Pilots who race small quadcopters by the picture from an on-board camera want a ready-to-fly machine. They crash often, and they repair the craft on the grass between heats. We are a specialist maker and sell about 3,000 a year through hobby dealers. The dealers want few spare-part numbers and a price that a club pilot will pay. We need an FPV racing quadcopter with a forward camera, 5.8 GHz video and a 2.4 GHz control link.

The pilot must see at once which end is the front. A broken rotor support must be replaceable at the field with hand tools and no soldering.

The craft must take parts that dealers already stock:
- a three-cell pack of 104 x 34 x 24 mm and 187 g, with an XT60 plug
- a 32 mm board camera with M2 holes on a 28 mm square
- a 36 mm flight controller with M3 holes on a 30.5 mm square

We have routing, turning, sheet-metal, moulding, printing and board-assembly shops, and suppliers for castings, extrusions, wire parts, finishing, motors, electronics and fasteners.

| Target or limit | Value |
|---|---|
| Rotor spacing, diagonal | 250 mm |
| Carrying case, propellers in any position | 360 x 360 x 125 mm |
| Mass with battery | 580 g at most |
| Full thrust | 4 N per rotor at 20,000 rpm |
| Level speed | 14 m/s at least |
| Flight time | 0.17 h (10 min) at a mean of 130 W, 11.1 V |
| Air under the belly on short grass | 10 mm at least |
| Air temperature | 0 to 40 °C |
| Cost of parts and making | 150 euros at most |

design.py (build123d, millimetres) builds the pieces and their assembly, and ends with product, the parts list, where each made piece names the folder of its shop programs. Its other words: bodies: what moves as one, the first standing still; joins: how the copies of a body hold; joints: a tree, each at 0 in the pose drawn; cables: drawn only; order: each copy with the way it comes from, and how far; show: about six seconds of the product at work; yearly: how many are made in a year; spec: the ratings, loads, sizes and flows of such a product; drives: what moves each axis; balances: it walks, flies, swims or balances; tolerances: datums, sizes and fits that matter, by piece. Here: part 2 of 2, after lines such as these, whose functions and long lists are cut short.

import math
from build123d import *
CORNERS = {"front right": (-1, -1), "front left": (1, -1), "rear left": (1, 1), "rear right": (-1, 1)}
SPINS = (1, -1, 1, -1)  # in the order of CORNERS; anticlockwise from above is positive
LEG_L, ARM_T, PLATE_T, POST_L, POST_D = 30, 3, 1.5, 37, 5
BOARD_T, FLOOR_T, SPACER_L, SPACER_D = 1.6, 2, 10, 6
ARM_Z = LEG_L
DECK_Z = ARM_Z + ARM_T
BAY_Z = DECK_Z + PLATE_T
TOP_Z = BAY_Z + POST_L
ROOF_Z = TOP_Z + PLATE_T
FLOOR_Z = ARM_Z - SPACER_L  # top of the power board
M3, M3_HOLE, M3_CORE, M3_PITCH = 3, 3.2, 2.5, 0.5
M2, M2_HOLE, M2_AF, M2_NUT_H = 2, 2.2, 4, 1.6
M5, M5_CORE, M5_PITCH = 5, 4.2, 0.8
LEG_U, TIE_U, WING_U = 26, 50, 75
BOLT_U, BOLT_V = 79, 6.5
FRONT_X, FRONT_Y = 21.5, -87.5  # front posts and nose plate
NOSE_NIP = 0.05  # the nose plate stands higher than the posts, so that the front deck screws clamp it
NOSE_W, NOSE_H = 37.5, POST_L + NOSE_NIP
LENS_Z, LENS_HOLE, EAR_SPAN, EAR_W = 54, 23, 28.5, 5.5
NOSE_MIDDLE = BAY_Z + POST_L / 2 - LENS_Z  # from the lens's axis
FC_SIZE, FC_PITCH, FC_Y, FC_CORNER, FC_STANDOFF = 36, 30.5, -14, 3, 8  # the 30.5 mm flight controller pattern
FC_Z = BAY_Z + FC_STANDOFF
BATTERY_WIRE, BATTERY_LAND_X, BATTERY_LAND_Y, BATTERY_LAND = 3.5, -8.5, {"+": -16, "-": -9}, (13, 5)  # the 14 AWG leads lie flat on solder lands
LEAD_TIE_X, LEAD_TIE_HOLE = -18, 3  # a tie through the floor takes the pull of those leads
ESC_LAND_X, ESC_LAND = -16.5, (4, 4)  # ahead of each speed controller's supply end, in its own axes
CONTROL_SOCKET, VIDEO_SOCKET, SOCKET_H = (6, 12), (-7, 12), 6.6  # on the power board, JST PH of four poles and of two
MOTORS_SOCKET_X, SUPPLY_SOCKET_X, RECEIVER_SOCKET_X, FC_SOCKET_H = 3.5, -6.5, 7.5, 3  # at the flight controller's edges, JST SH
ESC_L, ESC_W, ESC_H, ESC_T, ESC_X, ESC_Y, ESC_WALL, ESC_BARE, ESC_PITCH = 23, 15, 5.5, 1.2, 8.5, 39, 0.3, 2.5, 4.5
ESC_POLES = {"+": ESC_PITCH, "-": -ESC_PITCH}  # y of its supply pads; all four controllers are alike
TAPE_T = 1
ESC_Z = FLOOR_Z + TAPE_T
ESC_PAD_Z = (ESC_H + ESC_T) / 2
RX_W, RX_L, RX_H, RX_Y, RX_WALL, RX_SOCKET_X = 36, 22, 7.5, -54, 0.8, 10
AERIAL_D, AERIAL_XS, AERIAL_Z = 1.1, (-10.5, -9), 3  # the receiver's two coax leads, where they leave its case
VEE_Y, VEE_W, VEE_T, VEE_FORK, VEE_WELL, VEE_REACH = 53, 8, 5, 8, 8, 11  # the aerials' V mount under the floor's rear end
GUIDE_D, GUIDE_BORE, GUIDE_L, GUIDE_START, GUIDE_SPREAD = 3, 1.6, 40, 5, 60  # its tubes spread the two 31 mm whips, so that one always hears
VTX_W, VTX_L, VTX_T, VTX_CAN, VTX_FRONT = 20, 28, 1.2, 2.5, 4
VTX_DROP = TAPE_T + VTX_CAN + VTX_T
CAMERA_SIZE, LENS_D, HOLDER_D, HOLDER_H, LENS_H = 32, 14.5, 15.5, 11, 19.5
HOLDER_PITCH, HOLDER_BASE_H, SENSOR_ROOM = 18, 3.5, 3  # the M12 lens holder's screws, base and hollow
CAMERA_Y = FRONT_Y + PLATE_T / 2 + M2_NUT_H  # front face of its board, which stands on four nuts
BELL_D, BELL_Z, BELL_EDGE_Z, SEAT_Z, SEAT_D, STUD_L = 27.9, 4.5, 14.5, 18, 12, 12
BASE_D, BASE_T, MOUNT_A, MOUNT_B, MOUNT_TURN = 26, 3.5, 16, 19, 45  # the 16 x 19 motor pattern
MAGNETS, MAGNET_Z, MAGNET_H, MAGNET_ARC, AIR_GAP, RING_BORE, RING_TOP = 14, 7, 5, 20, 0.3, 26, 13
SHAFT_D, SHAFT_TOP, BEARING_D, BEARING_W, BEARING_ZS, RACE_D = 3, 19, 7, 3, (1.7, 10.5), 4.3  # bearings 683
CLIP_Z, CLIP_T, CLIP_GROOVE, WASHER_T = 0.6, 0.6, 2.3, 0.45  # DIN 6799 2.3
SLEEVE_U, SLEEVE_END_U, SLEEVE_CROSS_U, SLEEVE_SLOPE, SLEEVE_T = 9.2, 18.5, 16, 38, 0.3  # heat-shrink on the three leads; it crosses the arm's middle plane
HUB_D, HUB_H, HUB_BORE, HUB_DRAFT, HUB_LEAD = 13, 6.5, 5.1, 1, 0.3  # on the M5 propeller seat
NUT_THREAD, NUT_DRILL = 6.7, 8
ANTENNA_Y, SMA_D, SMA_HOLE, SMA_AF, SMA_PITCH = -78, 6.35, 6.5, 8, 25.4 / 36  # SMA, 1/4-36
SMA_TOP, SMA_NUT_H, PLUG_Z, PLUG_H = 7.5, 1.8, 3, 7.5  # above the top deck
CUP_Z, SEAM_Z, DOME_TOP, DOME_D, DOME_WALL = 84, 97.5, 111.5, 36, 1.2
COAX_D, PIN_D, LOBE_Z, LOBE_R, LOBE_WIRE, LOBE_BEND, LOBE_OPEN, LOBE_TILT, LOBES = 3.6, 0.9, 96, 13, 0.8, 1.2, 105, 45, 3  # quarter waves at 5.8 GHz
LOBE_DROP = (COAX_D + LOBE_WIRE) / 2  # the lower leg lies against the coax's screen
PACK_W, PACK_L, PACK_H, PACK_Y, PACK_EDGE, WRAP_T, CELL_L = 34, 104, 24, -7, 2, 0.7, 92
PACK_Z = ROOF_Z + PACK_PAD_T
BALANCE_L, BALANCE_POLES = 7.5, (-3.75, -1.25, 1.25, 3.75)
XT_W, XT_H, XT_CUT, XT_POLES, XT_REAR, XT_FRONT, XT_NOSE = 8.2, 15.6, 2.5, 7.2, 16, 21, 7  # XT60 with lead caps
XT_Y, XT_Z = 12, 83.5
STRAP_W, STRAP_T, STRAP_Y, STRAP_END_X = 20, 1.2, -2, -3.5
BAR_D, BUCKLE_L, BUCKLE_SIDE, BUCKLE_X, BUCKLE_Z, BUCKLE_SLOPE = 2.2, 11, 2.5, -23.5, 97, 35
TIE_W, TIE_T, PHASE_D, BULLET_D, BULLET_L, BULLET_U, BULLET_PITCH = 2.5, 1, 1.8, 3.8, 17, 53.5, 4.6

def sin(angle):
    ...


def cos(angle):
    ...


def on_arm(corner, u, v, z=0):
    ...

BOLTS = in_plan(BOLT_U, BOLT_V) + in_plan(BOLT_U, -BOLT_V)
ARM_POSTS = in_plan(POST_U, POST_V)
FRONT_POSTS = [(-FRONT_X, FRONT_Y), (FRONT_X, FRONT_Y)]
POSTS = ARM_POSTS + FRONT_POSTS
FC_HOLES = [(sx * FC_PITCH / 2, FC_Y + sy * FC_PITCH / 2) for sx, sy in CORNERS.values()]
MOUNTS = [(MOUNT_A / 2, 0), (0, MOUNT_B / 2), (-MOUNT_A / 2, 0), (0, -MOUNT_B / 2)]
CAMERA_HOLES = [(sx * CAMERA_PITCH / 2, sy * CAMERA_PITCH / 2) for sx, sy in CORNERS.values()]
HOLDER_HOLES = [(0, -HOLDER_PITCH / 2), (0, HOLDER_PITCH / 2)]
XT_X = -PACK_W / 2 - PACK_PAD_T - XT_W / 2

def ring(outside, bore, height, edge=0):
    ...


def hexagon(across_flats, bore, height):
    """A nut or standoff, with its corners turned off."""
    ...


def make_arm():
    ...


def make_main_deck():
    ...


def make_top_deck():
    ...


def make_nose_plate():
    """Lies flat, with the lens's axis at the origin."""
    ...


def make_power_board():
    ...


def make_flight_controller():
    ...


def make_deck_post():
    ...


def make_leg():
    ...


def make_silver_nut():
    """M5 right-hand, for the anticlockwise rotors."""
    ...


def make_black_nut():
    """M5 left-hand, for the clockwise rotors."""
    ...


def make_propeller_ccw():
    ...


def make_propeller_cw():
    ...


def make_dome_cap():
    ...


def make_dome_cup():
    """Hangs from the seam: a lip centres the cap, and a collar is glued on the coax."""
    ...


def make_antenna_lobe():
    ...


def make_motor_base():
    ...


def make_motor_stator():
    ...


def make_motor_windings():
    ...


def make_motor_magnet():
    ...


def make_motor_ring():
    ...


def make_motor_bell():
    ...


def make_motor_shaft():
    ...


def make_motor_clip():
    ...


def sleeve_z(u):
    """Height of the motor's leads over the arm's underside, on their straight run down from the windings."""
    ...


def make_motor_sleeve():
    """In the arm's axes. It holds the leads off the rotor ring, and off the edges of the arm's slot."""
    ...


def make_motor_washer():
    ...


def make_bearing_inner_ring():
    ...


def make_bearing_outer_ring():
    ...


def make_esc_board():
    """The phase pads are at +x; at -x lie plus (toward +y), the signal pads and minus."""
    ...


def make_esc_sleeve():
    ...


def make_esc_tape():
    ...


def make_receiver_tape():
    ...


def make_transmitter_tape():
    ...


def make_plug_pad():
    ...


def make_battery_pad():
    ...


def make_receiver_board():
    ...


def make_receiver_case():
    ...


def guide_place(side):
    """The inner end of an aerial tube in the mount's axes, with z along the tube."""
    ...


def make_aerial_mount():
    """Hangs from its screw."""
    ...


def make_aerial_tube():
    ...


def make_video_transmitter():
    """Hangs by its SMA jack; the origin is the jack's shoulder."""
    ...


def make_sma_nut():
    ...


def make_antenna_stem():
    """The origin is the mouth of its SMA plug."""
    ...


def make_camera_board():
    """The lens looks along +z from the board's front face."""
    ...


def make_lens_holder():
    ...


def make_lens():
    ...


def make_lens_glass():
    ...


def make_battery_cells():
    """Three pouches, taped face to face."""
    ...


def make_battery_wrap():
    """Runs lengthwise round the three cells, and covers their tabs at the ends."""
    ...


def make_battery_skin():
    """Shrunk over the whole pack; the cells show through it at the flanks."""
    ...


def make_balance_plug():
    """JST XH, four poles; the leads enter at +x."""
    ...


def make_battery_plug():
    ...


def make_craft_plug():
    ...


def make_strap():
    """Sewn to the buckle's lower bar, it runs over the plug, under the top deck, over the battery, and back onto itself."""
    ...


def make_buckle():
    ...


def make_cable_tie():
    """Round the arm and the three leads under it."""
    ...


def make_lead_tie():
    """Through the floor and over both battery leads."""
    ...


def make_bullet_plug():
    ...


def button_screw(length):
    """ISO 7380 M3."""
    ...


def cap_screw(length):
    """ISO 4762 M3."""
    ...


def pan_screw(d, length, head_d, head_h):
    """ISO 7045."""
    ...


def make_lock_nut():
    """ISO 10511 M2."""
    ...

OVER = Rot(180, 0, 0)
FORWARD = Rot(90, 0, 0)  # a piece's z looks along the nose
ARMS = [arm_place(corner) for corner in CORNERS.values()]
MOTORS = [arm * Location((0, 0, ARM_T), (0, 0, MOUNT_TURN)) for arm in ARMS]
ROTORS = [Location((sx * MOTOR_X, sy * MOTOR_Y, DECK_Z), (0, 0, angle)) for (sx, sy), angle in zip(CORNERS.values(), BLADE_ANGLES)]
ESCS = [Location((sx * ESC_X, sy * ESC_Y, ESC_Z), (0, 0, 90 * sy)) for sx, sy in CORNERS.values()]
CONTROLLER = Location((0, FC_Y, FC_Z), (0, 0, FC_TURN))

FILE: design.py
AERIAL_MOUNT = Pos(0, VEE_Y, FLOOR_Z - FLOOR_T)
CAMERA = Pos(0, CAMERA_Y, LENS_Z) * FORWARD
XT60 = Pos(XT_X, XT_Y, XT_Z)
PACK = Pos(0, PACK_Y, PACK_Z)
PACK_REAR = PACK_Y + PACK_L / 2
BALANCE_Z = PACK_Z + 9
BALANCE = Pos(-11, PACK_REAR + 2, BALANCE_Z)

if __name__ == "__main__":
    short_screw, leg_screw, long_screw = button_screw(6), button_screw(8), button_screw(10)
    nylon_screw = pan_screw(M3, 5, 5.6, 2.4)
    propeller_ccw, propeller_cw, bell = make_propeller_ccw(), make_propeller_cw(), make_motor_bell()
    seat, hub_top = Pos(0, 0, SEAT_Z), Pos(0, 0, SEAT_Z + HUB_H)

    def copies(piece, places):
        return [place * piece for place in places]

    assembly = Compound(children=[
        Pos(0, 0, DECK_Z) * make_main_deck(),  # Main deck-1
        Pos(0, 0, TOP_Z) * make_top_deck(),  # Top deck-1
        Pos(0, FRONT_Y + PLATE_T / 2, LENS_Z) * FORWARD * make_nose_plate(),  # Nose plate-1
        *copies(make_arm(), ARMS),  # Arm
        *copies(make_leg(), [arm * Pos(LEG_U, 0, -LEG_L) for arm in ARMS]),  # Leg
        *copies(leg_screw, [arm * Pos(LEG_U, 0, ARM_T) for arm in ARMS]),  # Leg screw, thread lock
        *copies(make_deck_post(), [Pos(x, y, BAY_Z) for x, y in POSTS]),  # Deck post
        *copies(long_screw, [Pos(x, y, ARM_Z) * OVER for x, y in ARM_POSTS]),  # Root screw, thread lock
        *copies(short_screw, [Pos(x, y, ROOF_Z) for x, y in POSTS] + [Pos(x, y, DECK_Z) * OVER for x, y in FRONT_POSTS]),  # Deck screw, thread lock
        *copies(long_screw, [Pos(x, y, BAY_Z) for x, y in BOLTS]),  # Arm screw, thread lock
        *copies(ring(SPACER_D, M3, SPACER_L, 0.2), [Pos(x, y, FLOOR_Z) for x, y in BOLTS]),  # Spacer
        *copies(short_screw, [Pos(x, y, FLOOR_Z - FLOOR_T) * OVER for x, y in BOLTS] + [Pos(0, VEE_Y, FLOOR_Z)]),  # Floor screw, thread lock
        Pos(0, 0, FLOOR_Z - FLOOR_T) * make_power_board(),  # Power board-1
        Pos(LEAD_TIE_X, 0, FLOOR_Z) * make_lead_tie(),  # Battery lead tie-1
        AERIAL_MOUNT * make_aerial_mount(),  # Aerial mount-1
        *copies(make_aerial_tube(), [AERIAL_MOUNT * guide_place(side) for side in (-1, 1)]),  # Aerial tube
        *copies(make_esc_tape(), [esc * Pos(0, 0, -TAPE_T) for esc in ESCS]),  # Speed controller tape
        *copies(make_esc_board(), ESCS),  # Speed controller
        *copies(make_esc_sleeve(), ESCS),  # Speed controller sleeve
        *copies(make_bullet_plug(), [arm * Pos(BULLET_U + BULLET_L / 2, k * BULLET_PITCH, -BULLET_D / 2) for arm in ARMS for k in (-1, 0, 1)]),  # Bullet plug
        *copies(make_cable_tie(), [arm * Location((TIE_U, 0, 0), (0, 0, 90 + 90 * -sx)) for arm, (sx, _) in zip(ARMS, CORNERS.values())]),  # Cable tie
        *copies(make_motor_base(), MOTORS),  # Motor base
        *copies(make_motor_stator(), MOTORS),  # Motor stator
        *copies(make_motor_windings(), MOTORS),  # Motor windings
        *copies(make_motor_sleeve(), ARMS),  # Motor lead sleeve
        *copies(make_bearing_outer_ring(), [motor * Pos(0, 0, z) for motor in MOTORS for z in BEARING_ZS]),  # Motor bearing outer ring
        *copies(make_bearing_inner_ring(), [rotor * Pos(0, 0, z) for rotor in ROTORS for z in BEARING_ZS]),  # Motor bearing inner ring
        *copies(make_motor_shaft(), ROTORS),  # Motor shaft
        *copies(make_motor_washer(), [rotor * Pos(0, 0, BEARING_ZS[0] - WASHER_T) for rotor in ROTORS]),  # Motor washer
        *copies(make_motor_clip(), [rotor * Pos(0, 0, CLIP_Z) for rotor in ROTORS]),  # Motor clip
        *copies(make_motor_ring(), [rotor * Pos(0, 0, BELL_Z) for rotor in ROTORS]),  # Motor rotor ring
        *copies(make_motor_magnet(), [rotor * Rot(0, 0, k * 360 / MAGNETS) for rotor in ROTORS for k in range(MAGNETS)]),  # Motor magnet
        *copies(bell, ROTORS[0::2]),  # Motor bell CCW
        *copies(bell, ROTORS[1::2]),  # Motor bell CW
        *copies(cap_screw(6), [motor * Pos(x, y, -ARM_T) * OVER for motor in MOTORS for x, y in MOUNTS]),  # Motor screw, thread lock
        ROTORS[0] * seat * propeller_ccw,  # Front propeller CCW-1
        ROTORS[1] * seat * propeller_cw,  # Front propeller CW-1
        ROTORS[2] * seat * propeller_ccw,  # Rear propeller CCW-1
        ROTORS[3] * seat * propeller_cw,  # Rear propeller CW-1
        *copies(make_silver_nut(), [rotor * hub_top for rotor in ROTORS[0::2]]),  # Silver nut
        *copies(make_black_nut(), [rotor * hub_top for rotor in ROTORS[1::2]]),  # Black left-hand nut
        *copies(hexagon(5.5, M3, FC_STANDOFF), [Pos(x, y, BAY_Z) for x, y in FC_HOLES]),  # Nylon standoff
        *copies(nylon_screw, [Pos(x, y, DECK_Z) * OVER for x, y in FC_HOLES] + [Pos(x, y, FC_Z + BOARD_T) for x, y in FC_HOLES]),  # Nylon screw
        CONTROLLER * make_flight_controller(),  # Flight controller-1
        Pos(0, RX_Y, BAY_Z) * make_receiver_tape(),  # Receiver tape-1
        Pos(0, RX_Y, BAY_Z + TAPE_T) * make_receiver_case(),  # Receiver case-1
        Pos(0, RX_Y, BAY_Z + TAPE_T) * make_receiver_board(),  # Receiver board-1
        CAMERA * make_camera_board(),  # Camera board-1
        CAMERA * make_lens_holder(),  # Camera lens holder-1
        CAMERA * make_lens(),  # Camera lens-1
        CAMERA * make_lens_glass(),  # Camera glass-1
        *copies(pan_screw(M2, 5, 4, 1.6), [CAMERA * Pos(x, y, -BOARD_T) * OVER for x, y in HOLDER_HOLES]),  # Holder screw
        *copies(pan_screw(M2, 8, 4, 1.6), [CAMERA * Pos(x, y, M2_NUT_H + PLATE_T) for x, y in CAMERA_HOLES]),  # Camera screw
        *copies(hexagon(M2_AF, M2, M2_NUT_H), [CAMERA * Pos(x, y) for x, y in CAMERA_HOLES]),  # Camera spacer nut
        *copies(make_lock_nut(), [CAMERA * Pos(x, y, -BOARD_T) * OVER for x, y in CAMERA_HOLES]),  # Camera lock nut
        Pos(0, ANTENNA_Y, TOP_Z) * make_video_transmitter(),  # Video transmitter-1
        Pos(0, ANTENNA_Y + VTX_L / 2, TOP_Z - TAPE_T) * make_transmitter_tape(),  # Transmitter tape-1
        Pos(0, ANTENNA_Y, ROOF_Z) * make_sma_nut(),  # SMA nut, thread lock-1
        Pos(0, ANTENNA_Y, ROOF_Z + PLUG_Z) * make_antenna_stem(),  # Antenna stem-1
        *copies(make_antenna_lobe(), [Pos(0, ANTENNA_Y, LOBE_Z + LOBE_DROP) * Rot(0, 0, k * 360 / LOBES) * Rot(LOBE_TILT, 0, 0) for k in range(LOBES)]),  # Antenna lobe
        Pos(0, ANTENNA_Y, SEAM_Z) * make_dome_cup(),  # Antenna dome cup-1
        Pos(0, ANTENNA_Y, SEAM_Z) * make_dome_cap(),  # Antenna dome cap-1
        Pos(0, PACK_Y, ROOF_Z) * make_battery_pad(),  # Battery pad-1
        PACK * make_battery_wrap(),  # Battery wrap-1
        PACK * make_battery_cells(),  # Battery cells-1
        PACK * make_battery_skin(),  # Battery skin-1
        BALANCE * make_balance_plug(),  # Balance plug-1
        XT60 * make_battery_plug(),  # Battery plug-1
        XT60 * make_craft_plug(),  # Craft plug-1
        XT60 * Location((XT_W / 2, -XT_FRONT / 2, XT_CUT / 2), (0, 90, 0)) * make_plug_pad(),  # Plug pad-1
        Pos(0, STRAP_Y, 0) * make_strap(),  # Battery strap-1
        Location((BUCKLE_X, STRAP_Y, BUCKLE_Z), (0, -BUCKLE_SLOPE, 0)) * make_buckle(),  # Strap buckle-1
    ])


# ---------------------------------------------------------------- product
def named(piece, numbers):
    return [f"{piece}-{n}" for n in numbers]


def share(piece, k, each):
    """The copies of a piece that belong to corner k (0 to 3), which has so many."""
    return named(piece, range(k * each + 1, (k + 1) * each + 1))


def thread(male, d, pitch, start, end, **more):
    return {"male": male, "d": d, "pitch": pitch, "from": list(start), "to": list(end), **more}


def made(folder, material, finish, **more):
    return {"folder": folder, "material": material, "finish": finish, **more}


def bought(name, material, finish, grams, **more):
    return {"bought": name, "material": material, "finish": finish, "grams": grams, **more}


CARBON = "phenolic laminate"
CARBON_LOOK, BLACK, ORANGE = "#202124 plastic", "#17171a plastic", "#ff8a1c plastic"
MOTOR = "brushless outrunner motor 2204, 2300 KV, 16 A, 12 teeth, 14 poles, M5 stud"
ESC = "brushless speed controller 15 A, 2 to 4 cells, multirotor firmware, sleeved"
RADIO = "2.4 GHz radio receiver, 7 channels, PPM out, failsafe, two whip aerials on 150 mm coax, 5 V 0.2 W"
V_MOUNT = "V mount for two receiver aerials, with tubes and M3 insert"
CCD = "CCD board camera 600 TVL, 32 x 32, M12 lens, 12 V 0.8 W"
LIPO = "lithium polymer flight battery 3S 11.1 V 2.2 Ah 35C with balance lead"
STRAP = "hook-and-loop battery strap 20 x 180 with buckle"
TAPE = "double-sided foam tape 1 mm"
STUD = ((0, 0, SEAT_Z), (0, 0, SEAT_Z + STUD_L))
NUT_BORE = ((0, 0, 0), (0, 0, NUT_THREAD))

PIECES = {
    "Main deck": made("main_deck", CARBON, CARBON_LOOK),
    "Top deck": made("top_deck", CARBON, CARBON_LOOK),
    "Nose plate": made("nose_plate", CARBON, CARBON_LOOK),
    "Arm": made("arm", CARBON, CARBON_LOOK),
    "Leg": made("leg", "aluminium 7075-T6", "black anodised"),
    "Deck post": made("deck_post", "aluminium 6061-T6", "black anodised"),
    "Silver nut": made("silver_nut", "aluminium 6061-T6", "polished aluminium", threads=[thread(False, M5, M5_PITCH, *NUT_BORE)]),
    "Black left-hand nut": made("black_nut", "aluminium 6061-T6", "black anodised", threads=[thread(False, M5, M5_PITCH, *NUT_BORE, left=True)]),
    "Front propeller CCW": made("propeller_ccw", "PA6-GF30", ORANGE),
    "Rear propeller CCW": made("propeller_ccw", "PA6-GF30", "#28282b plastic"),
    "Front propeller CW": made("propeller_cw", "PA6-GF30", ORANGE),
    "Rear propeller CW": made("propeller_cw", "PA6-GF30", "#28282b plastic"),
    "Antenna dome cap": made("dome_cap", "ASA", "white plastic"),
    "Antenna dome cup": made("dome_cup", "ASA", "white plastic"),
    "Antenna lobe": made("antenna_lobe", "copper", "copper"),
    "Power board": made("power_board", "FR4", BLACK),
    "Flight controller": made("flight_controller", "FR4", BLACK),
    "Leg screw, thread lock": {"bought": "ISO7380 M3x8", "finish": "nickel steel"},
    "Root screw, thread lock": {"bought": "ISO7380 M3x10", "finish": "blackened steel"},
    "Deck screw, thread lock": {"bought": "ISO7380 M3x6", "finish": "nickel steel"},
    "Motor screw, thread lock": {"bought": "ISO4762 M3x6", "finish": "blackened steel"},
    "Arm screw, thread lock": {"bought": "ISO7380 M3x10", "finish": "blackened steel"},
    "Floor screw, thread lock": {"bought": "ISO7380 M3x6", "finish": "nickel steel"},
    "Camera screw": {"bought": "ISO7045 M2x8", "finish": "blackened steel"},
    "Camera spacer nut": {"bought": "ISO4032 M2"},
    "Camera lock nut": {"bought": "ISO10511 M2"},
    "Nylon screw": bought("ISO7045 M3x5", "nylon", BLACK, 0.1),
    "Nylon standoff": bought("nylon hexagon standoff M3 x 8, female-female, 5.5 across flats", "nylon", BLACK, 0.2, threads=[thread(False, M3, M3_PITCH, (0, 0, 0), (0, 0, FC_STANDOFF))]),
    "Spacer": bought("aluminium round spacer M3 x 10, threaded, outside 6", "aluminium", "black anodised", 0.61, threads=[thread(False, M3, M3_PITCH, (0, 0, 0), (0, 0, SPACER_L))]),
    "Motor base": bought(MOTOR, "aluminium 7075", "black anodised", 3.5, threads=[thread(False, M3, M3_PITCH, (x, y, 0), (x, y, BASE_T)) for x, y in MOUNTS]),
    "Motor stator": bought(MOTOR, "silicon steel", "dark grey steel", 4.5),
    "Motor windings": bought(MOTOR, "copper", "copper", 4.5),
    "Motor lead sleeve": bought(MOTOR, "polyolefin", "#4a4a50 plastic", 0.07),
    "Motor bearing outer ring": bought(MOTOR, "bearing steel", "steel", 0.25),
    "Motor bearing inner ring": bought(MOTOR, "bearing steel", "steel", 0.1),
    "Motor shaft": bought(MOTOR, "steel", "steel", 1),
    "Motor washer": bought(MOTOR, "brass", "brass", 0.03),
    "Motor clip": bought(MOTOR, "spring steel", "blackened steel", 0.07),
    "Motor rotor ring": bought(MOTOR, "steel", "blackened steel", 4.5),
    "Motor magnet": bought(MOTOR, "neodymium", "nickel", 0.22),
    "Motor bell CCW": bought(MOTOR, "aluminium 7075", "black anodised", 3.1, threads=[thread(True, M5, M5_PITCH, *STUD)]),
    "Motor bell CW": bought(MOTOR, "aluminium 7075", "black anodised", 3.1, threads=[thread(True, M5, M5_PITCH, *STUD, left=True)]),
    "Speed controller": bought(ESC, "FR4", "#1d5a32 plastic", 5.5),
    "Speed controller sleeve": bought(ESC, "polyolefin", BLACK, 0.3),
    "Speed controller tape": bought(TAPE + ", 18 x 11", "foam", "dark grey foam", 0.05),
    "Receiver tape": bought(TAPE + ", 34 x 20", "foam", "dark grey foam", 0.15),
    "Transmitter tape": bought(TAPE + ", 16 x 14", "foam", "dark grey foam", 0.05),
    "Battery pad": bought("self-adhesive anti-slip pad 2 mm, 90 x 28, cellular rubber", "foam", "black foam", 1.5),
    "Plug pad": bought("self-adhesive anti-slip pad 2 mm, 20 x 12, cellular rubber", "foam", "black foam", 0.15),
    "Bullet plug": bought("2 mm bullet connector pair, 20 A, in heat-shrink sleeve", "brass", BLACK, 0.4),
    "Cable tie": bought("cable tie 2.5 x 100, nylon, 80 N", "pa66", BLACK, 0.2, flexible=True),
    "Battery lead tie": bought("cable tie 2.5 x 100, nylon, 80 N", "pa66", BLACK, 0.2, flexible=True),
    "Aerial mount": bought(V_MOUNT, "nylon", BLACK, 1, threads=[thread(False, M3, M3_PITCH, (0, 0, 0), (0, 0, -VEE_T))]),
    "Aerial tube": bought(V_MOUNT, "nylon", BLACK, 0.25),
    "Receiver case": bought(RADIO, "ABS", BLACK, 2),
    "Receiver board": bought(RADIO, "FR4", "#1d5a32 plastic", 4),
    "Camera board": bought(CCD, "FR4", "#3b3f42 plastic", 6),
    "Camera lens holder": bought(CCD, "ABS", BLACK, 1.2, threads=[thread(False, 12, 0.5, (0, 0, SENSOR_ROOM), (0, 0, HOLDER_H)), *[thread(False, M2, 0.4, (x, y, 0), (x, y, HOLDER_BASE_H)) for x, y in HOLDER_HOLES]]),
    "Camera lens": bought(CCD, "aluminium", "black anodised", 2.8, threads=[thread(True, 12, 0.5, (0, 0, 6), (0, 0, HOLDER_H))]),
    "Holder screw": bought(CCD, "steel", "steel", 0.2, threads=[thread(True, M2, 0.4, (0, 0, 0), (0, 0, -5))]),
    "Camera glass": bought(CCD, "glass", "#0c1020 plastic", 1),
    "Video transmitter": bought("5.8 GHz video transmitter 200 mW, SMA jack, 7 to 20 V 2 W", "FR4", "nickel", 6, threads=[thread(True, SMA_D, SMA_PITCH, (0, 0, 0), (0, 0, PLATE_T + SMA_TOP))]),
    "SMA nut, thread lock": bought("SMA panel nut 1/4-36, 8 across flats", "brass", "black nickel", 0.4, threads=[thread(False, SMA_D, SMA_PITCH, (0, 0, 0), (0, 0, SMA_NUT_H))]),
    "Antenna stem": bought("SMA plug on semi-rigid coax RG402, stripped", "brass", "black nickel", 3, threads=[thread(False, SMA_D, SMA_PITCH, (0, 0, 0), (0, 0, SMA_TOP - PLUG_Z))]),
    "Battery cells": bought(LIPO, "aluminium laminate pouch", "#a9aab0 paint", 171),
    "Battery wrap": bought(LIPO, "PVC", "#48484b plastic", 9),
    "Battery skin": bought(LIPO, "PVC", "clear", 3),
    "Balance plug": bought(LIPO, "nylon", "white plastic", 0.5),
    "Battery plug": bought("XT60 connector pair, 60 A", "nylon", "#f2c330 plastic", 3.5),
    "Craft plug": bought("XT60 connector pair, 60 A", "nylon", "#f2c330 plastic", 3.5),
    "Battery strap": bought(STRAP, "fabric", "#222226 fabric", 3),
    "Strap buckle": bought(STRAP, "acetal", BLACK, 0.6),
}

BELLS = ("Motor bell CCW-1", "Motor bell CW-1", "Motor bell CCW-2", "Motor bell CW-2")
PROPELLERS = ("Front propeller CCW-1", "Front propeller CW-1", "Rear propeller CCW-1", "Rear propeller CW-1")
NUTS = ("Silver nut-1", "Black left-hand nut-1", "Silver nut-2", "Black left-hand nut-2")
AXES = [f"{corner} rotor" for corner in CORNERS]
ABOVE, BELOW, AHEAD, BEHIND = [0, 0, 1], [0, 0, -1], [0, -1, 0], [0, 1, 0]


def fixed_part(k):
    return [f"{piece}-{k + 1}" for piece in ("Motor base", "Motor stator", "Motor windings", "Motor lead sleeve")] + share("Motor bearing outer ring", k, 2)


def turning_part(k):
    return [BELLS[k], *[f"{piece}-{k + 1}" for piece in ("Motor rotor ring", "Motor shaft", "Motor washer", "Motor clip")],
            *share("Motor bearing inner ring", k, 2), *share("Motor magnet", k, MAGNETS)]


def put(copies, way, travel=30):
    return {"put": [copies] if isinstance(copies, str) else copies, "from": way, "travel": travel}


def arm_steps(k):
    """The arm is built aside, and fixed under the deck by its two spacers and its post; the three screws are tightened together."""
    n = k + 1
    return [{"group": f"arm {n}", "steps": [{"put": [f"Arm-{n}"]}, put(fixed_part(k) + turning_part(k), ABOVE), put(share("Motor screw, thread lock", k, 4), BELOW, 15),
                                            put(f"Leg-{n}", BELOW, 15), put(f"Leg screw, thread lock-{n}", ABOVE, 15)]},
            put(f"@arm {n}", BELOW, 50),
            *[step for m in (n, n + 4) for step in (put(f"Arm screw, thread lock-{m}", ABOVE, 20), put(f"Spacer-{m}", BELOW, 15))],
            put(f"Deck post-{n}", ABOVE, 15), put(f"Root screw, thread lock-{n}", BELOW, 20)]


ORDER = [
    {"put": ["Main deck-1"]},
    put(named("Nylon standoff", range(1, 5)), ABOVE, 15), put(named("Nylon screw", range(1, 5)), BELOW, 15),
    put(named("Deck post", (5, 6)), ABOVE, 15), put(named("Deck screw, thread lock", (7, 8)), BELOW, 15),
    *[step for k in range(4) for step in arm_steps(k)],
    {"group": "floor", "steps": [{"put": ["Power board-1"]}, put(["Aerial mount-1", *named("Aerial tube", (1, 2))], BELOW, 15), put("Floor screw, thread lock-9", ABOVE, 15),
                                 put(named("Speed controller tape", range(1, 5)), ABOVE, 15),
                                 *[put([f"Speed controller-{n}", f"Speed controller sleeve-{n}"], ABOVE, 15) for n in range(1, 5)],
                                 {"put": ["Battery lead tie-1"], "in_place": "tied"}]},
    put("@floor", BELOW, 40), put(named("Floor screw, thread lock", range(1, 9)), BELOW, 15),
    *[put(named("Bullet plug", range(n, 13, 3)), BELOW, 15) for n in (1, 2, 3)], {"put": named("Cable tie", range(1, 5)), "in_place": "tied"},
    put("Flight controller-1", ABOVE, 40), put(named("Nylon screw", range(5, 9)), ABOVE, 40),
    put("Receiver tape-1", ABOVE, 45), put(["Receiver case-1", "Receiver board-1"], ABOVE, 45),
    {"group": "nose", "steps": [{"put": ["Nose plate-1"]}, put(named("Camera screw", range(1, 5)), AHEAD, 15), put(named("Camera spacer nut", range(1, 5)), BEHIND, 15),
                                put(["Camera board-1", "Camera lens holder-1", "Camera lens-1", "Camera glass-1", *named("Holder screw", (1, 2))], BEHIND),
                                put(named("Camera lock nut", range(1, 5)), BEHIND, 15)]},
    put("@nose", ABOVE, 45),
    {"group": "top", "steps": [{"put": ["Top deck-1"]}, put("Transmitter tape-1", BELOW, 15), put("Video transmitter-1", BELOW, 20), put("SMA nut, thread lock-1", ABOVE, 15)]},
    put("@top", ABOVE), put(named("Deck screw, thread lock", range(1, 7)), ABOVE, 15),
    {"group": "antenna", "steps": [{"put": ["Antenna stem-1"]}, put("Antenna dome cup-1", ABOVE), put(named("Antenna lobe", range(1, LOBES + 1)), ABOVE, 20),
                                   put("Antenna dome cap-1", ABOVE, 20)]},
    put("@antenna", ABOVE, 20),
    put(list(PROPELLERS), ABOVE, 20), put(list(NUTS), ABOVE, 15),
    put("Battery pad-1", ABOVE, 45), put(["Battery wrap-1", "Battery cells-1", "Battery skin-1", "Balance plug-1"], ABOVE, 45),
    {"group": "plug", "steps": [{"put": ["Craft plug-1"]}, put("Plug pad-1", [1, 0, 0], 15)]}, put("@plug", [-1, 0, 0]),
    put("Strap buckle-1", [-1, 0, 1]), {"put": ["Battery strap-1"], "in_place": "tied"},  # the buckle comes sewn to the strap
    put("Battery plug-1", BEHIND, 15),  # the craft is live only from here on
]

JOINS = [
    # the tapes and pads stick by their own adhesive
    *[[f"Speed controller tape-{n}", other, "glue"] for n in range(1, 5) for other in ("Power board-1", f"Speed controller sleeve-{n}")],
    ["Receiver tape-1", "Main deck-1", "glue"], ["Receiver tape-1", "Receiver case-1", "glue"],
    ["Transmitter tape-1", "Top deck-1", "glue"], ["Transmitter tape-1", "Video transmitter-1", "glue"],
    ["Battery pad-1", "Top deck-1", "glue"], ["Plug pad-1", "Craft plug-1", "glue"],
    *[[f"Cable tie-{n}", f"Arm-{n}", "tie"] for n in range(1, 5)], ["Battery lead tie-1", "Power board-1", "tie"],
    *[[lobe, "Antenna stem-1", "solder"] for lobe in named("Antenna lobe", range(1, LOBES + 1))],
    ["Camera glass-1", "Camera lens-1", "glue"],
    ["Antenna dome cup-1", "Antenna stem-1", "glue"], ["Antenna dome cap-1", "Antenna dome cup-1", "glue"],
    *[["Battery strap-1", other, "tie"] for other in ("Top deck-1", "Battery skin-1", "Craft plug-1")],  # drawn tight through its buckle and closed by hook and loop
]

# Rails
#   VBAT  battery, 11.1 V (12.6 full), 77 A at most; XT60 (red on its square side, black on its bevelled side) and 14 AWG leads, tied down and soldered on top of the power board; 10 A in a hover, 49 A at full throttle, 60 A at the speed controllers' rating
#   +5V   step-down converter on the power board, 2 A; it feeds the buzzer there and, by the four-pole control lead, the flight controller, which passes it to the receiver; 0.35 A
#   VIDEO VBAT through a 1 A slow-blow fuse and a choke on the power board; two-pole JST PH, which the control lead's plug can't enter, to the transmitter, which feeds the camera; 0.3 A
#   +3V3  regulator on the flight controller, for its processor and gyro; 0.06 A
# Loads and signals
#   each motor     three 20 AWG phase leads with bullet plugs, from its 15 A speed controller; two of them are crossed on the clockwise motors
#   each speed controller   an 18 AWG pair from the power board; a pulse and ground pair from the flight controller's motors socket
#   gyro and accelerometer  on the flight controller, by I2C
#   battery sense  VBAT divided by 11 on the power board, by the control lead to the processor's converter
#   buzzer         on the power board, switched through the control lead; it warns at 3.5 V a cell (a fifth of the charge left), without pause at 3.3 V, and on a lost link
#   camera         supply, ground and video at the transmitter; the antenna screws on the transmitter's jack
#   stopping       the radio disarms, the receiver has a failsafe, and the XT60 isolates; there is no switch, brake, encoder or fan
#   protection     a protection board, a main fuse or a cut-off in the speed controllers would drop the craft, so there is none; the pilot lands at the buzzer
RED, DARK, YELLOW, WHITE, GREY = "#e0352b rubber", "black rubber", "#f0c020 rubber", "white rubber", "grey rubber"


def lead(d, finish, *points):
    """A cable on the frame that runs smoothly through these points."""
    points = [Vector(p) for p in points]
    steps = [(b - a).normalized() for a, b in zip(points, points[1:])]
    ways = [(a + b).normalized() for a, b in zip(steps, steps[1:])]
    ends = [step * 2 * step.dot(way) - way for step, way in ((steps[0], ways[0]), (steps[-1], ways[-1]))]
    return {"d": d, "finish": finish, "through": [["frame", [round(v, 2) for v in p], [round(v, 3) for v in w]] for p, w in zip(points, [ends[0], *ways, ends[1]])]}


def pole(y, side):
    return (XT60 * Pos(0, y, side * XT_POLES / 2)).position


def phase_lead(corner, spin, phase):
    """From the windings down the sleeve, past the leg, through a bullet plug and between the spacers to the speed controller. phase: -1, 0 or 1."""
    sx, sy = corner
    k = (-1, 1, 0)[phase + 1] if spin < 0 else phase  # the plug that it takes: a clockwise motor has two leads crossed
    under, v = -BULLET_D / 2, k * BULLET_PITCH
    sleeved = [(u, phase * PHASE_D, sleeve_z(u)) for u in (SLEEVE_U - 1.6, SLEEVE_U, SLEEVE_CROSS_U, SLEEVE_END_U - 0.5)]
    past_leg = (((22.5, -2.7, -3.4), (27, -4, -4.6)), ((22, 1.7, -3.8), (26.5, 4.1, -5.6)), ((21.8, 3.2, -2.8), (27, 6, -4.2)))[phase + 1]
    midway = (37, (past_leg[1][1] + v) / 2, -5.4 if phase == 0 else -3.1)
    way = [*sleeved, *past_leg, midway, (TIE_U - 2, v, under), (BULLET_U, v, under), (BULLET_U + BULLET_L - 1, v, under), (BULLET_U + BULLET_L + 0.5, v, under), (BOLT_U, 2 * k, under - 0.5)]
    j = k * sx * sy  # 1 is the lead nearest to the root screw
    x, y = ESC_X - j * ESC_PITCH, ESC_Y + ESC_L / 2
    inside = [(20 - 1.5 * j, 44.5 - 1.8 * j, 28), (x + 4.5, y - 2.2 - 0.3 * j, 27.4), (x, y - 0.3, ESC_Z + ESC_PAD_Z + PHASE_D / 2)]
    return lead(PHASE_D, DARK, *[on_arm(corner, *p) for p in way], *[(sx * x, sy * y, z) for x, y, z in inside])


def into_controller(x, edge, z):
    """The last points of a lead that runs under the flight controller at height z, and turns up into a socket at x in its edge (1 or -1, in its own axes)."""
    top, y = FC_Z + BOARD_T + FC_SOCKET_H / 2, FC_SIZE / 2 + 2.5
    r = (top - z) / 2
    bend = [(y - 3, z), *[(y + r * sin(angle), top - r - r * cos(angle)) for angle in range(0, 181, 30)], (y - 3, top)]
    return [(CONTROLLER * Pos(x, edge * out, height - FC_Z)).position for out, height in bend]


def esc_leads(k, output):
    """The supply pair from the lands ahead of speed controller k, and its signal lead up through the deck's middle window."""
    (sx, sy), esc = list(CORNERS.values())[k], ESCS[k]
    end, z, pin = 1.2 - ESC_L / 2, ESC_PAD_Z + 0.9, MOTORS_SOCKET_X - 3 + 2 * output
    supply = [lead(2, finish, *[(esc * Pos(x, ESC_POLES[sign], height)).position for x, height in ((ESC_LAND_X - 1, 1 - TAPE_T), (ESC_LAND_X + 2.5, z - 1.1), (end, z + 0.1))])
              for finish, sign in ((RED, "+"), (DARK, "-"))]
    between = (sx * ESC_X - pin) / 2
    rise = {-1: [(between, -18, 26.2), (-pin, -11.5, 28), (-pin, -9.5, 32), (-pin, -12, 35.6), (-pin, -17, 36.4)],
            1: [(between, 22.5, 27.5), (0.4 * sx - pin, 15, 29.5), (-pin, 9, 30), (-pin, -2, 30), (-pin, -10, 33.5), (-pin, -18, 36.3)]}[sy]
    return [*supply, lead(1.4, WHITE, (esc * Pos(end, 0, z)).position, *rise, *into_controller(pin, 1, 36.4))]


def battery_lead(finish, sign, side, *flank):
    """From the craft's plug down the right flank, clear of both decks, and flat along the floor under its tie."""
    y, z, r = BATTERY_LAND_Y[sign], FLOOR_Z + BATTERY_WIRE / 2, 3.3 * BATTERY_WIRE
    turn = [(LEAD_TIE_X - 1.5 - r * cos(angle), y, z + r - r * sin(angle)) for angle in (15, 40, 65, 90)]
    return lead(BATTERY_WIRE, finish, pole(-XT_FRONT, side), *flank, *turn, (LEAD_TIE_X + 1, y, z), (BATTERY_LAND_X, y, z))


def aerial(x, side):
    """Coax along the main deck and down through its rear truss; the last 31 mm, a bared quarter wave, lie in the outer end of the tube."""
    tube = [(AERIAL_MOUNT * guide_place(side) * Pos(0, 0, along)).position for along in (-1, 5, GUIDE_L - 1)]
    z = BAY_Z + TAPE_T + AERIAL_Z
    return lead(AERIAL_D, GREY, (x, RX_Y + RX_L / 2 - RX_WALL, z), (x, -39, z), (x, -20, 36.5), (x, 22, 36.2), (side - 3, 44, 37), (side * 0.8, 55, 33), (side * 0.7, 59.2, 23), (side * 1.1, 61.3, 17.2), *tube)

VTX_PLUG_Z, VTX_REAR, FLOOR_PLUG_Z = TOP_Z - VTX_DROP - 1.5, ANTENNA_Y + VTX_L - VTX_FRONT, FLOOR_Z + SOCKET_H
CABLES = [
    *[lead(BATTERY_WIRE, finish, (13, PACK_REAR, z), (8, 55.5, z), (-5, 58, z - 0.5), (-18, 48.5, z - 2), (XT_X + 0.4, 35, XT_Z + side * XT_POLES / 2), pole(XT_REAR, side))
      for finish, z, side in ((RED, 91, 1), (DARK, 85, -1))],
    battery_lead(RED, "+", 1, (-24.3, -17, 85.5), (-29.5, -23.5, 75), (-31.3, -21.5, 56), (-31.5, -17.5, 40)),
    battery_lead(DARK, "-", -1, (-25.8, -15.5, 78.8), (-30.5, -19, 70.5), (-31.5, -14.5, 55), (-31.5, -10.5, 40)),
    *[lead(1.2, finish, (8, PACK_REAR, BALANCE_Z + z), (1, PACK_REAR + 2.6, BALANCE_Z + z), (BALANCE * Pos(BALANCE_L / 2, 0, z)).position) for finish, z in zip((DARK, WHITE, YELLOW, RED), BALANCE_POLES)],
    *[phase_lead(corner, spin, phase) for corner, spin in zip(CORNERS.values(), SPINS) for phase in (-1, 0, 1)],
    *[cable for k, output in enumerate((3, 0, 1, 2)) for cable in esc_leads(k, output)],
    # the control lead: 5 V, ground, battery sense, buzzer
    *[lead(0.9, finish, (CONTROL_SOCKET[0] + 2 * d, CONTROL_SOCKET[1], FLOOR_PLUG_Z), (CONTROL_SOCKET[0] + 1.7 * d, 11.5, 32), (d - SUPPLY_SOCKET_X, 6, 36.6), (d - SUPPLY_SOCKET_X, -6, 37.2),
           *into_controller(SUPPLY_SOCKET_X - d, 1, 37.2)) for finish, d in ((RED, -1.5), (DARK, -0.5), (YELLOW, 0.5), (WHITE, 1.5))],
    *[lead(1.2, finish, (VIDEO_SOCKET[0] + d, VIDEO_SOCKET[1], FLOOR_PLUG_Z), (VIDEO_SOCKET[0] + d + 0.5, 13.5, 38), (d - 5.5, 10, 53), (d - 2, -12, 61), (3.5 + d, -40, 65), (4 + d, VTX_REAR, VTX_PLUG_Z))
      for finish, d in ((RED, -1), (DARK, 1))],
    *[lead(0.9, finish, (RX_SOCKET_X + 2 * d, RX_Y + RX_L / 2 - RX_WALL, BAY_Z + TAPE_T + RX_H / 2), (RX_SOCKET_X + 0.3 + d, -36, 39.5), (9.5 + d, -26, 40), (1 + 1.4 * d, -15, 40), (1.2 * d - 6, -6, 40),
           *into_controller(RECEIVER_SOCKET_X - d, -1, 39.3)) for finish, d in ((WHITE, -1), (RED, 0), (DARK, 1))],
    *[aerial(x, side) for x, side in zip(AERIAL_XS, (-1, 1))],
    *[lead(1.2, finish, (-VTX_W / 2, -68 + d, VTX_PLUG_Z), (-18, -71 + d, 61.5), (-23.5, -70 + d, 52), (-26, -68.5 + d, 43.5), (-22.5, -70.5 + d, 38.5), (-13 + d / 2, -73.5 + d, 39.5), (-6 + 1.5 * d, CAMERA_Y + BOARD_T + 3.5, LENS_Z - 12))
      for finish, d in ((YELLOW, -1.3), (RED, 0), (DARK, 1.3))],
]

product = {
    "name": "FPV racing quadcopter 250",
    "yearly": 3000,
    "pieces": PIECES,
    "bodies": {"frame": [], **{axis: [*turning_part(k), PROPELLERS[k], NUTS[k]] for k, axis in enumerate(AXES)}},
    "joins": JOINS,
    "joints": [{"name": axis, "type": "hinge", "on": "frame", "moves": axis, "at": list(rotor.position), "axis": ABOVE} for axis, rotor in zip(AXES, ROTORS)],
    # 2300 rpm/V gives 4.15 mN m/A: 8.5 A lasting, 15 A at the peak; the propeller takes 0.015 N m in a hover and 0.047 N m at 20,000 rpm
    "drives": [{"joint": axis, "by": [f"Motor stator-{k + 1}", f"Motor rotor ring-{k + 1}"], "rated": 0.035, "peak": 0.06, "speed": 20000 * 6, "brake": False} for k, axis in enumerate(AXES)],
    "balances": True,
    "cables": CABLES,
    "order": ORDER,
    # the two heights that keep the nose plate clamped
    "tolerances": {"Nose plate": {"general": "ISO 2768-mK", "datums": [[0, NOSE_MIDDLE - NOSE_H / 2, PLATE_T / 2]], "features": [{"at": [0, NOSE_MIDDLE + NOSE_H / 2, PLATE_T / 2], "place": 0.4 * NOSE_NIP}]},
                   "Deck post": {"general": "ISO 2768-mK", "datums": [[(POST_D + M3) / 4, 0, 0]], "features": [{"at": [(POST_D + M3) / 4, 0, POST_L], "place": 0.4 * NOSE_NIP}]}},
    "show": [{"move": {axis: spin * turns[spin < 0] * 360 for axis, spin in zip(AXES, SPINS)}, "seconds": 2, "steady": True} for turns in ((2, 2), (8, 8), (16, 12))],
    # watts: the mean of a flight; a hover takes 110 and full throttle 540
    "spec": {"grams": 520, "volts": 11.1, "watts": 130, "run_hours": 0.17, "celsius": [0, 40], "rpm": 20000,
             "loads": [{"on": base, "newtons": 4, "way": ABOVE} for base in named("Motor base", range(1, 5))]},  # full thrust
}
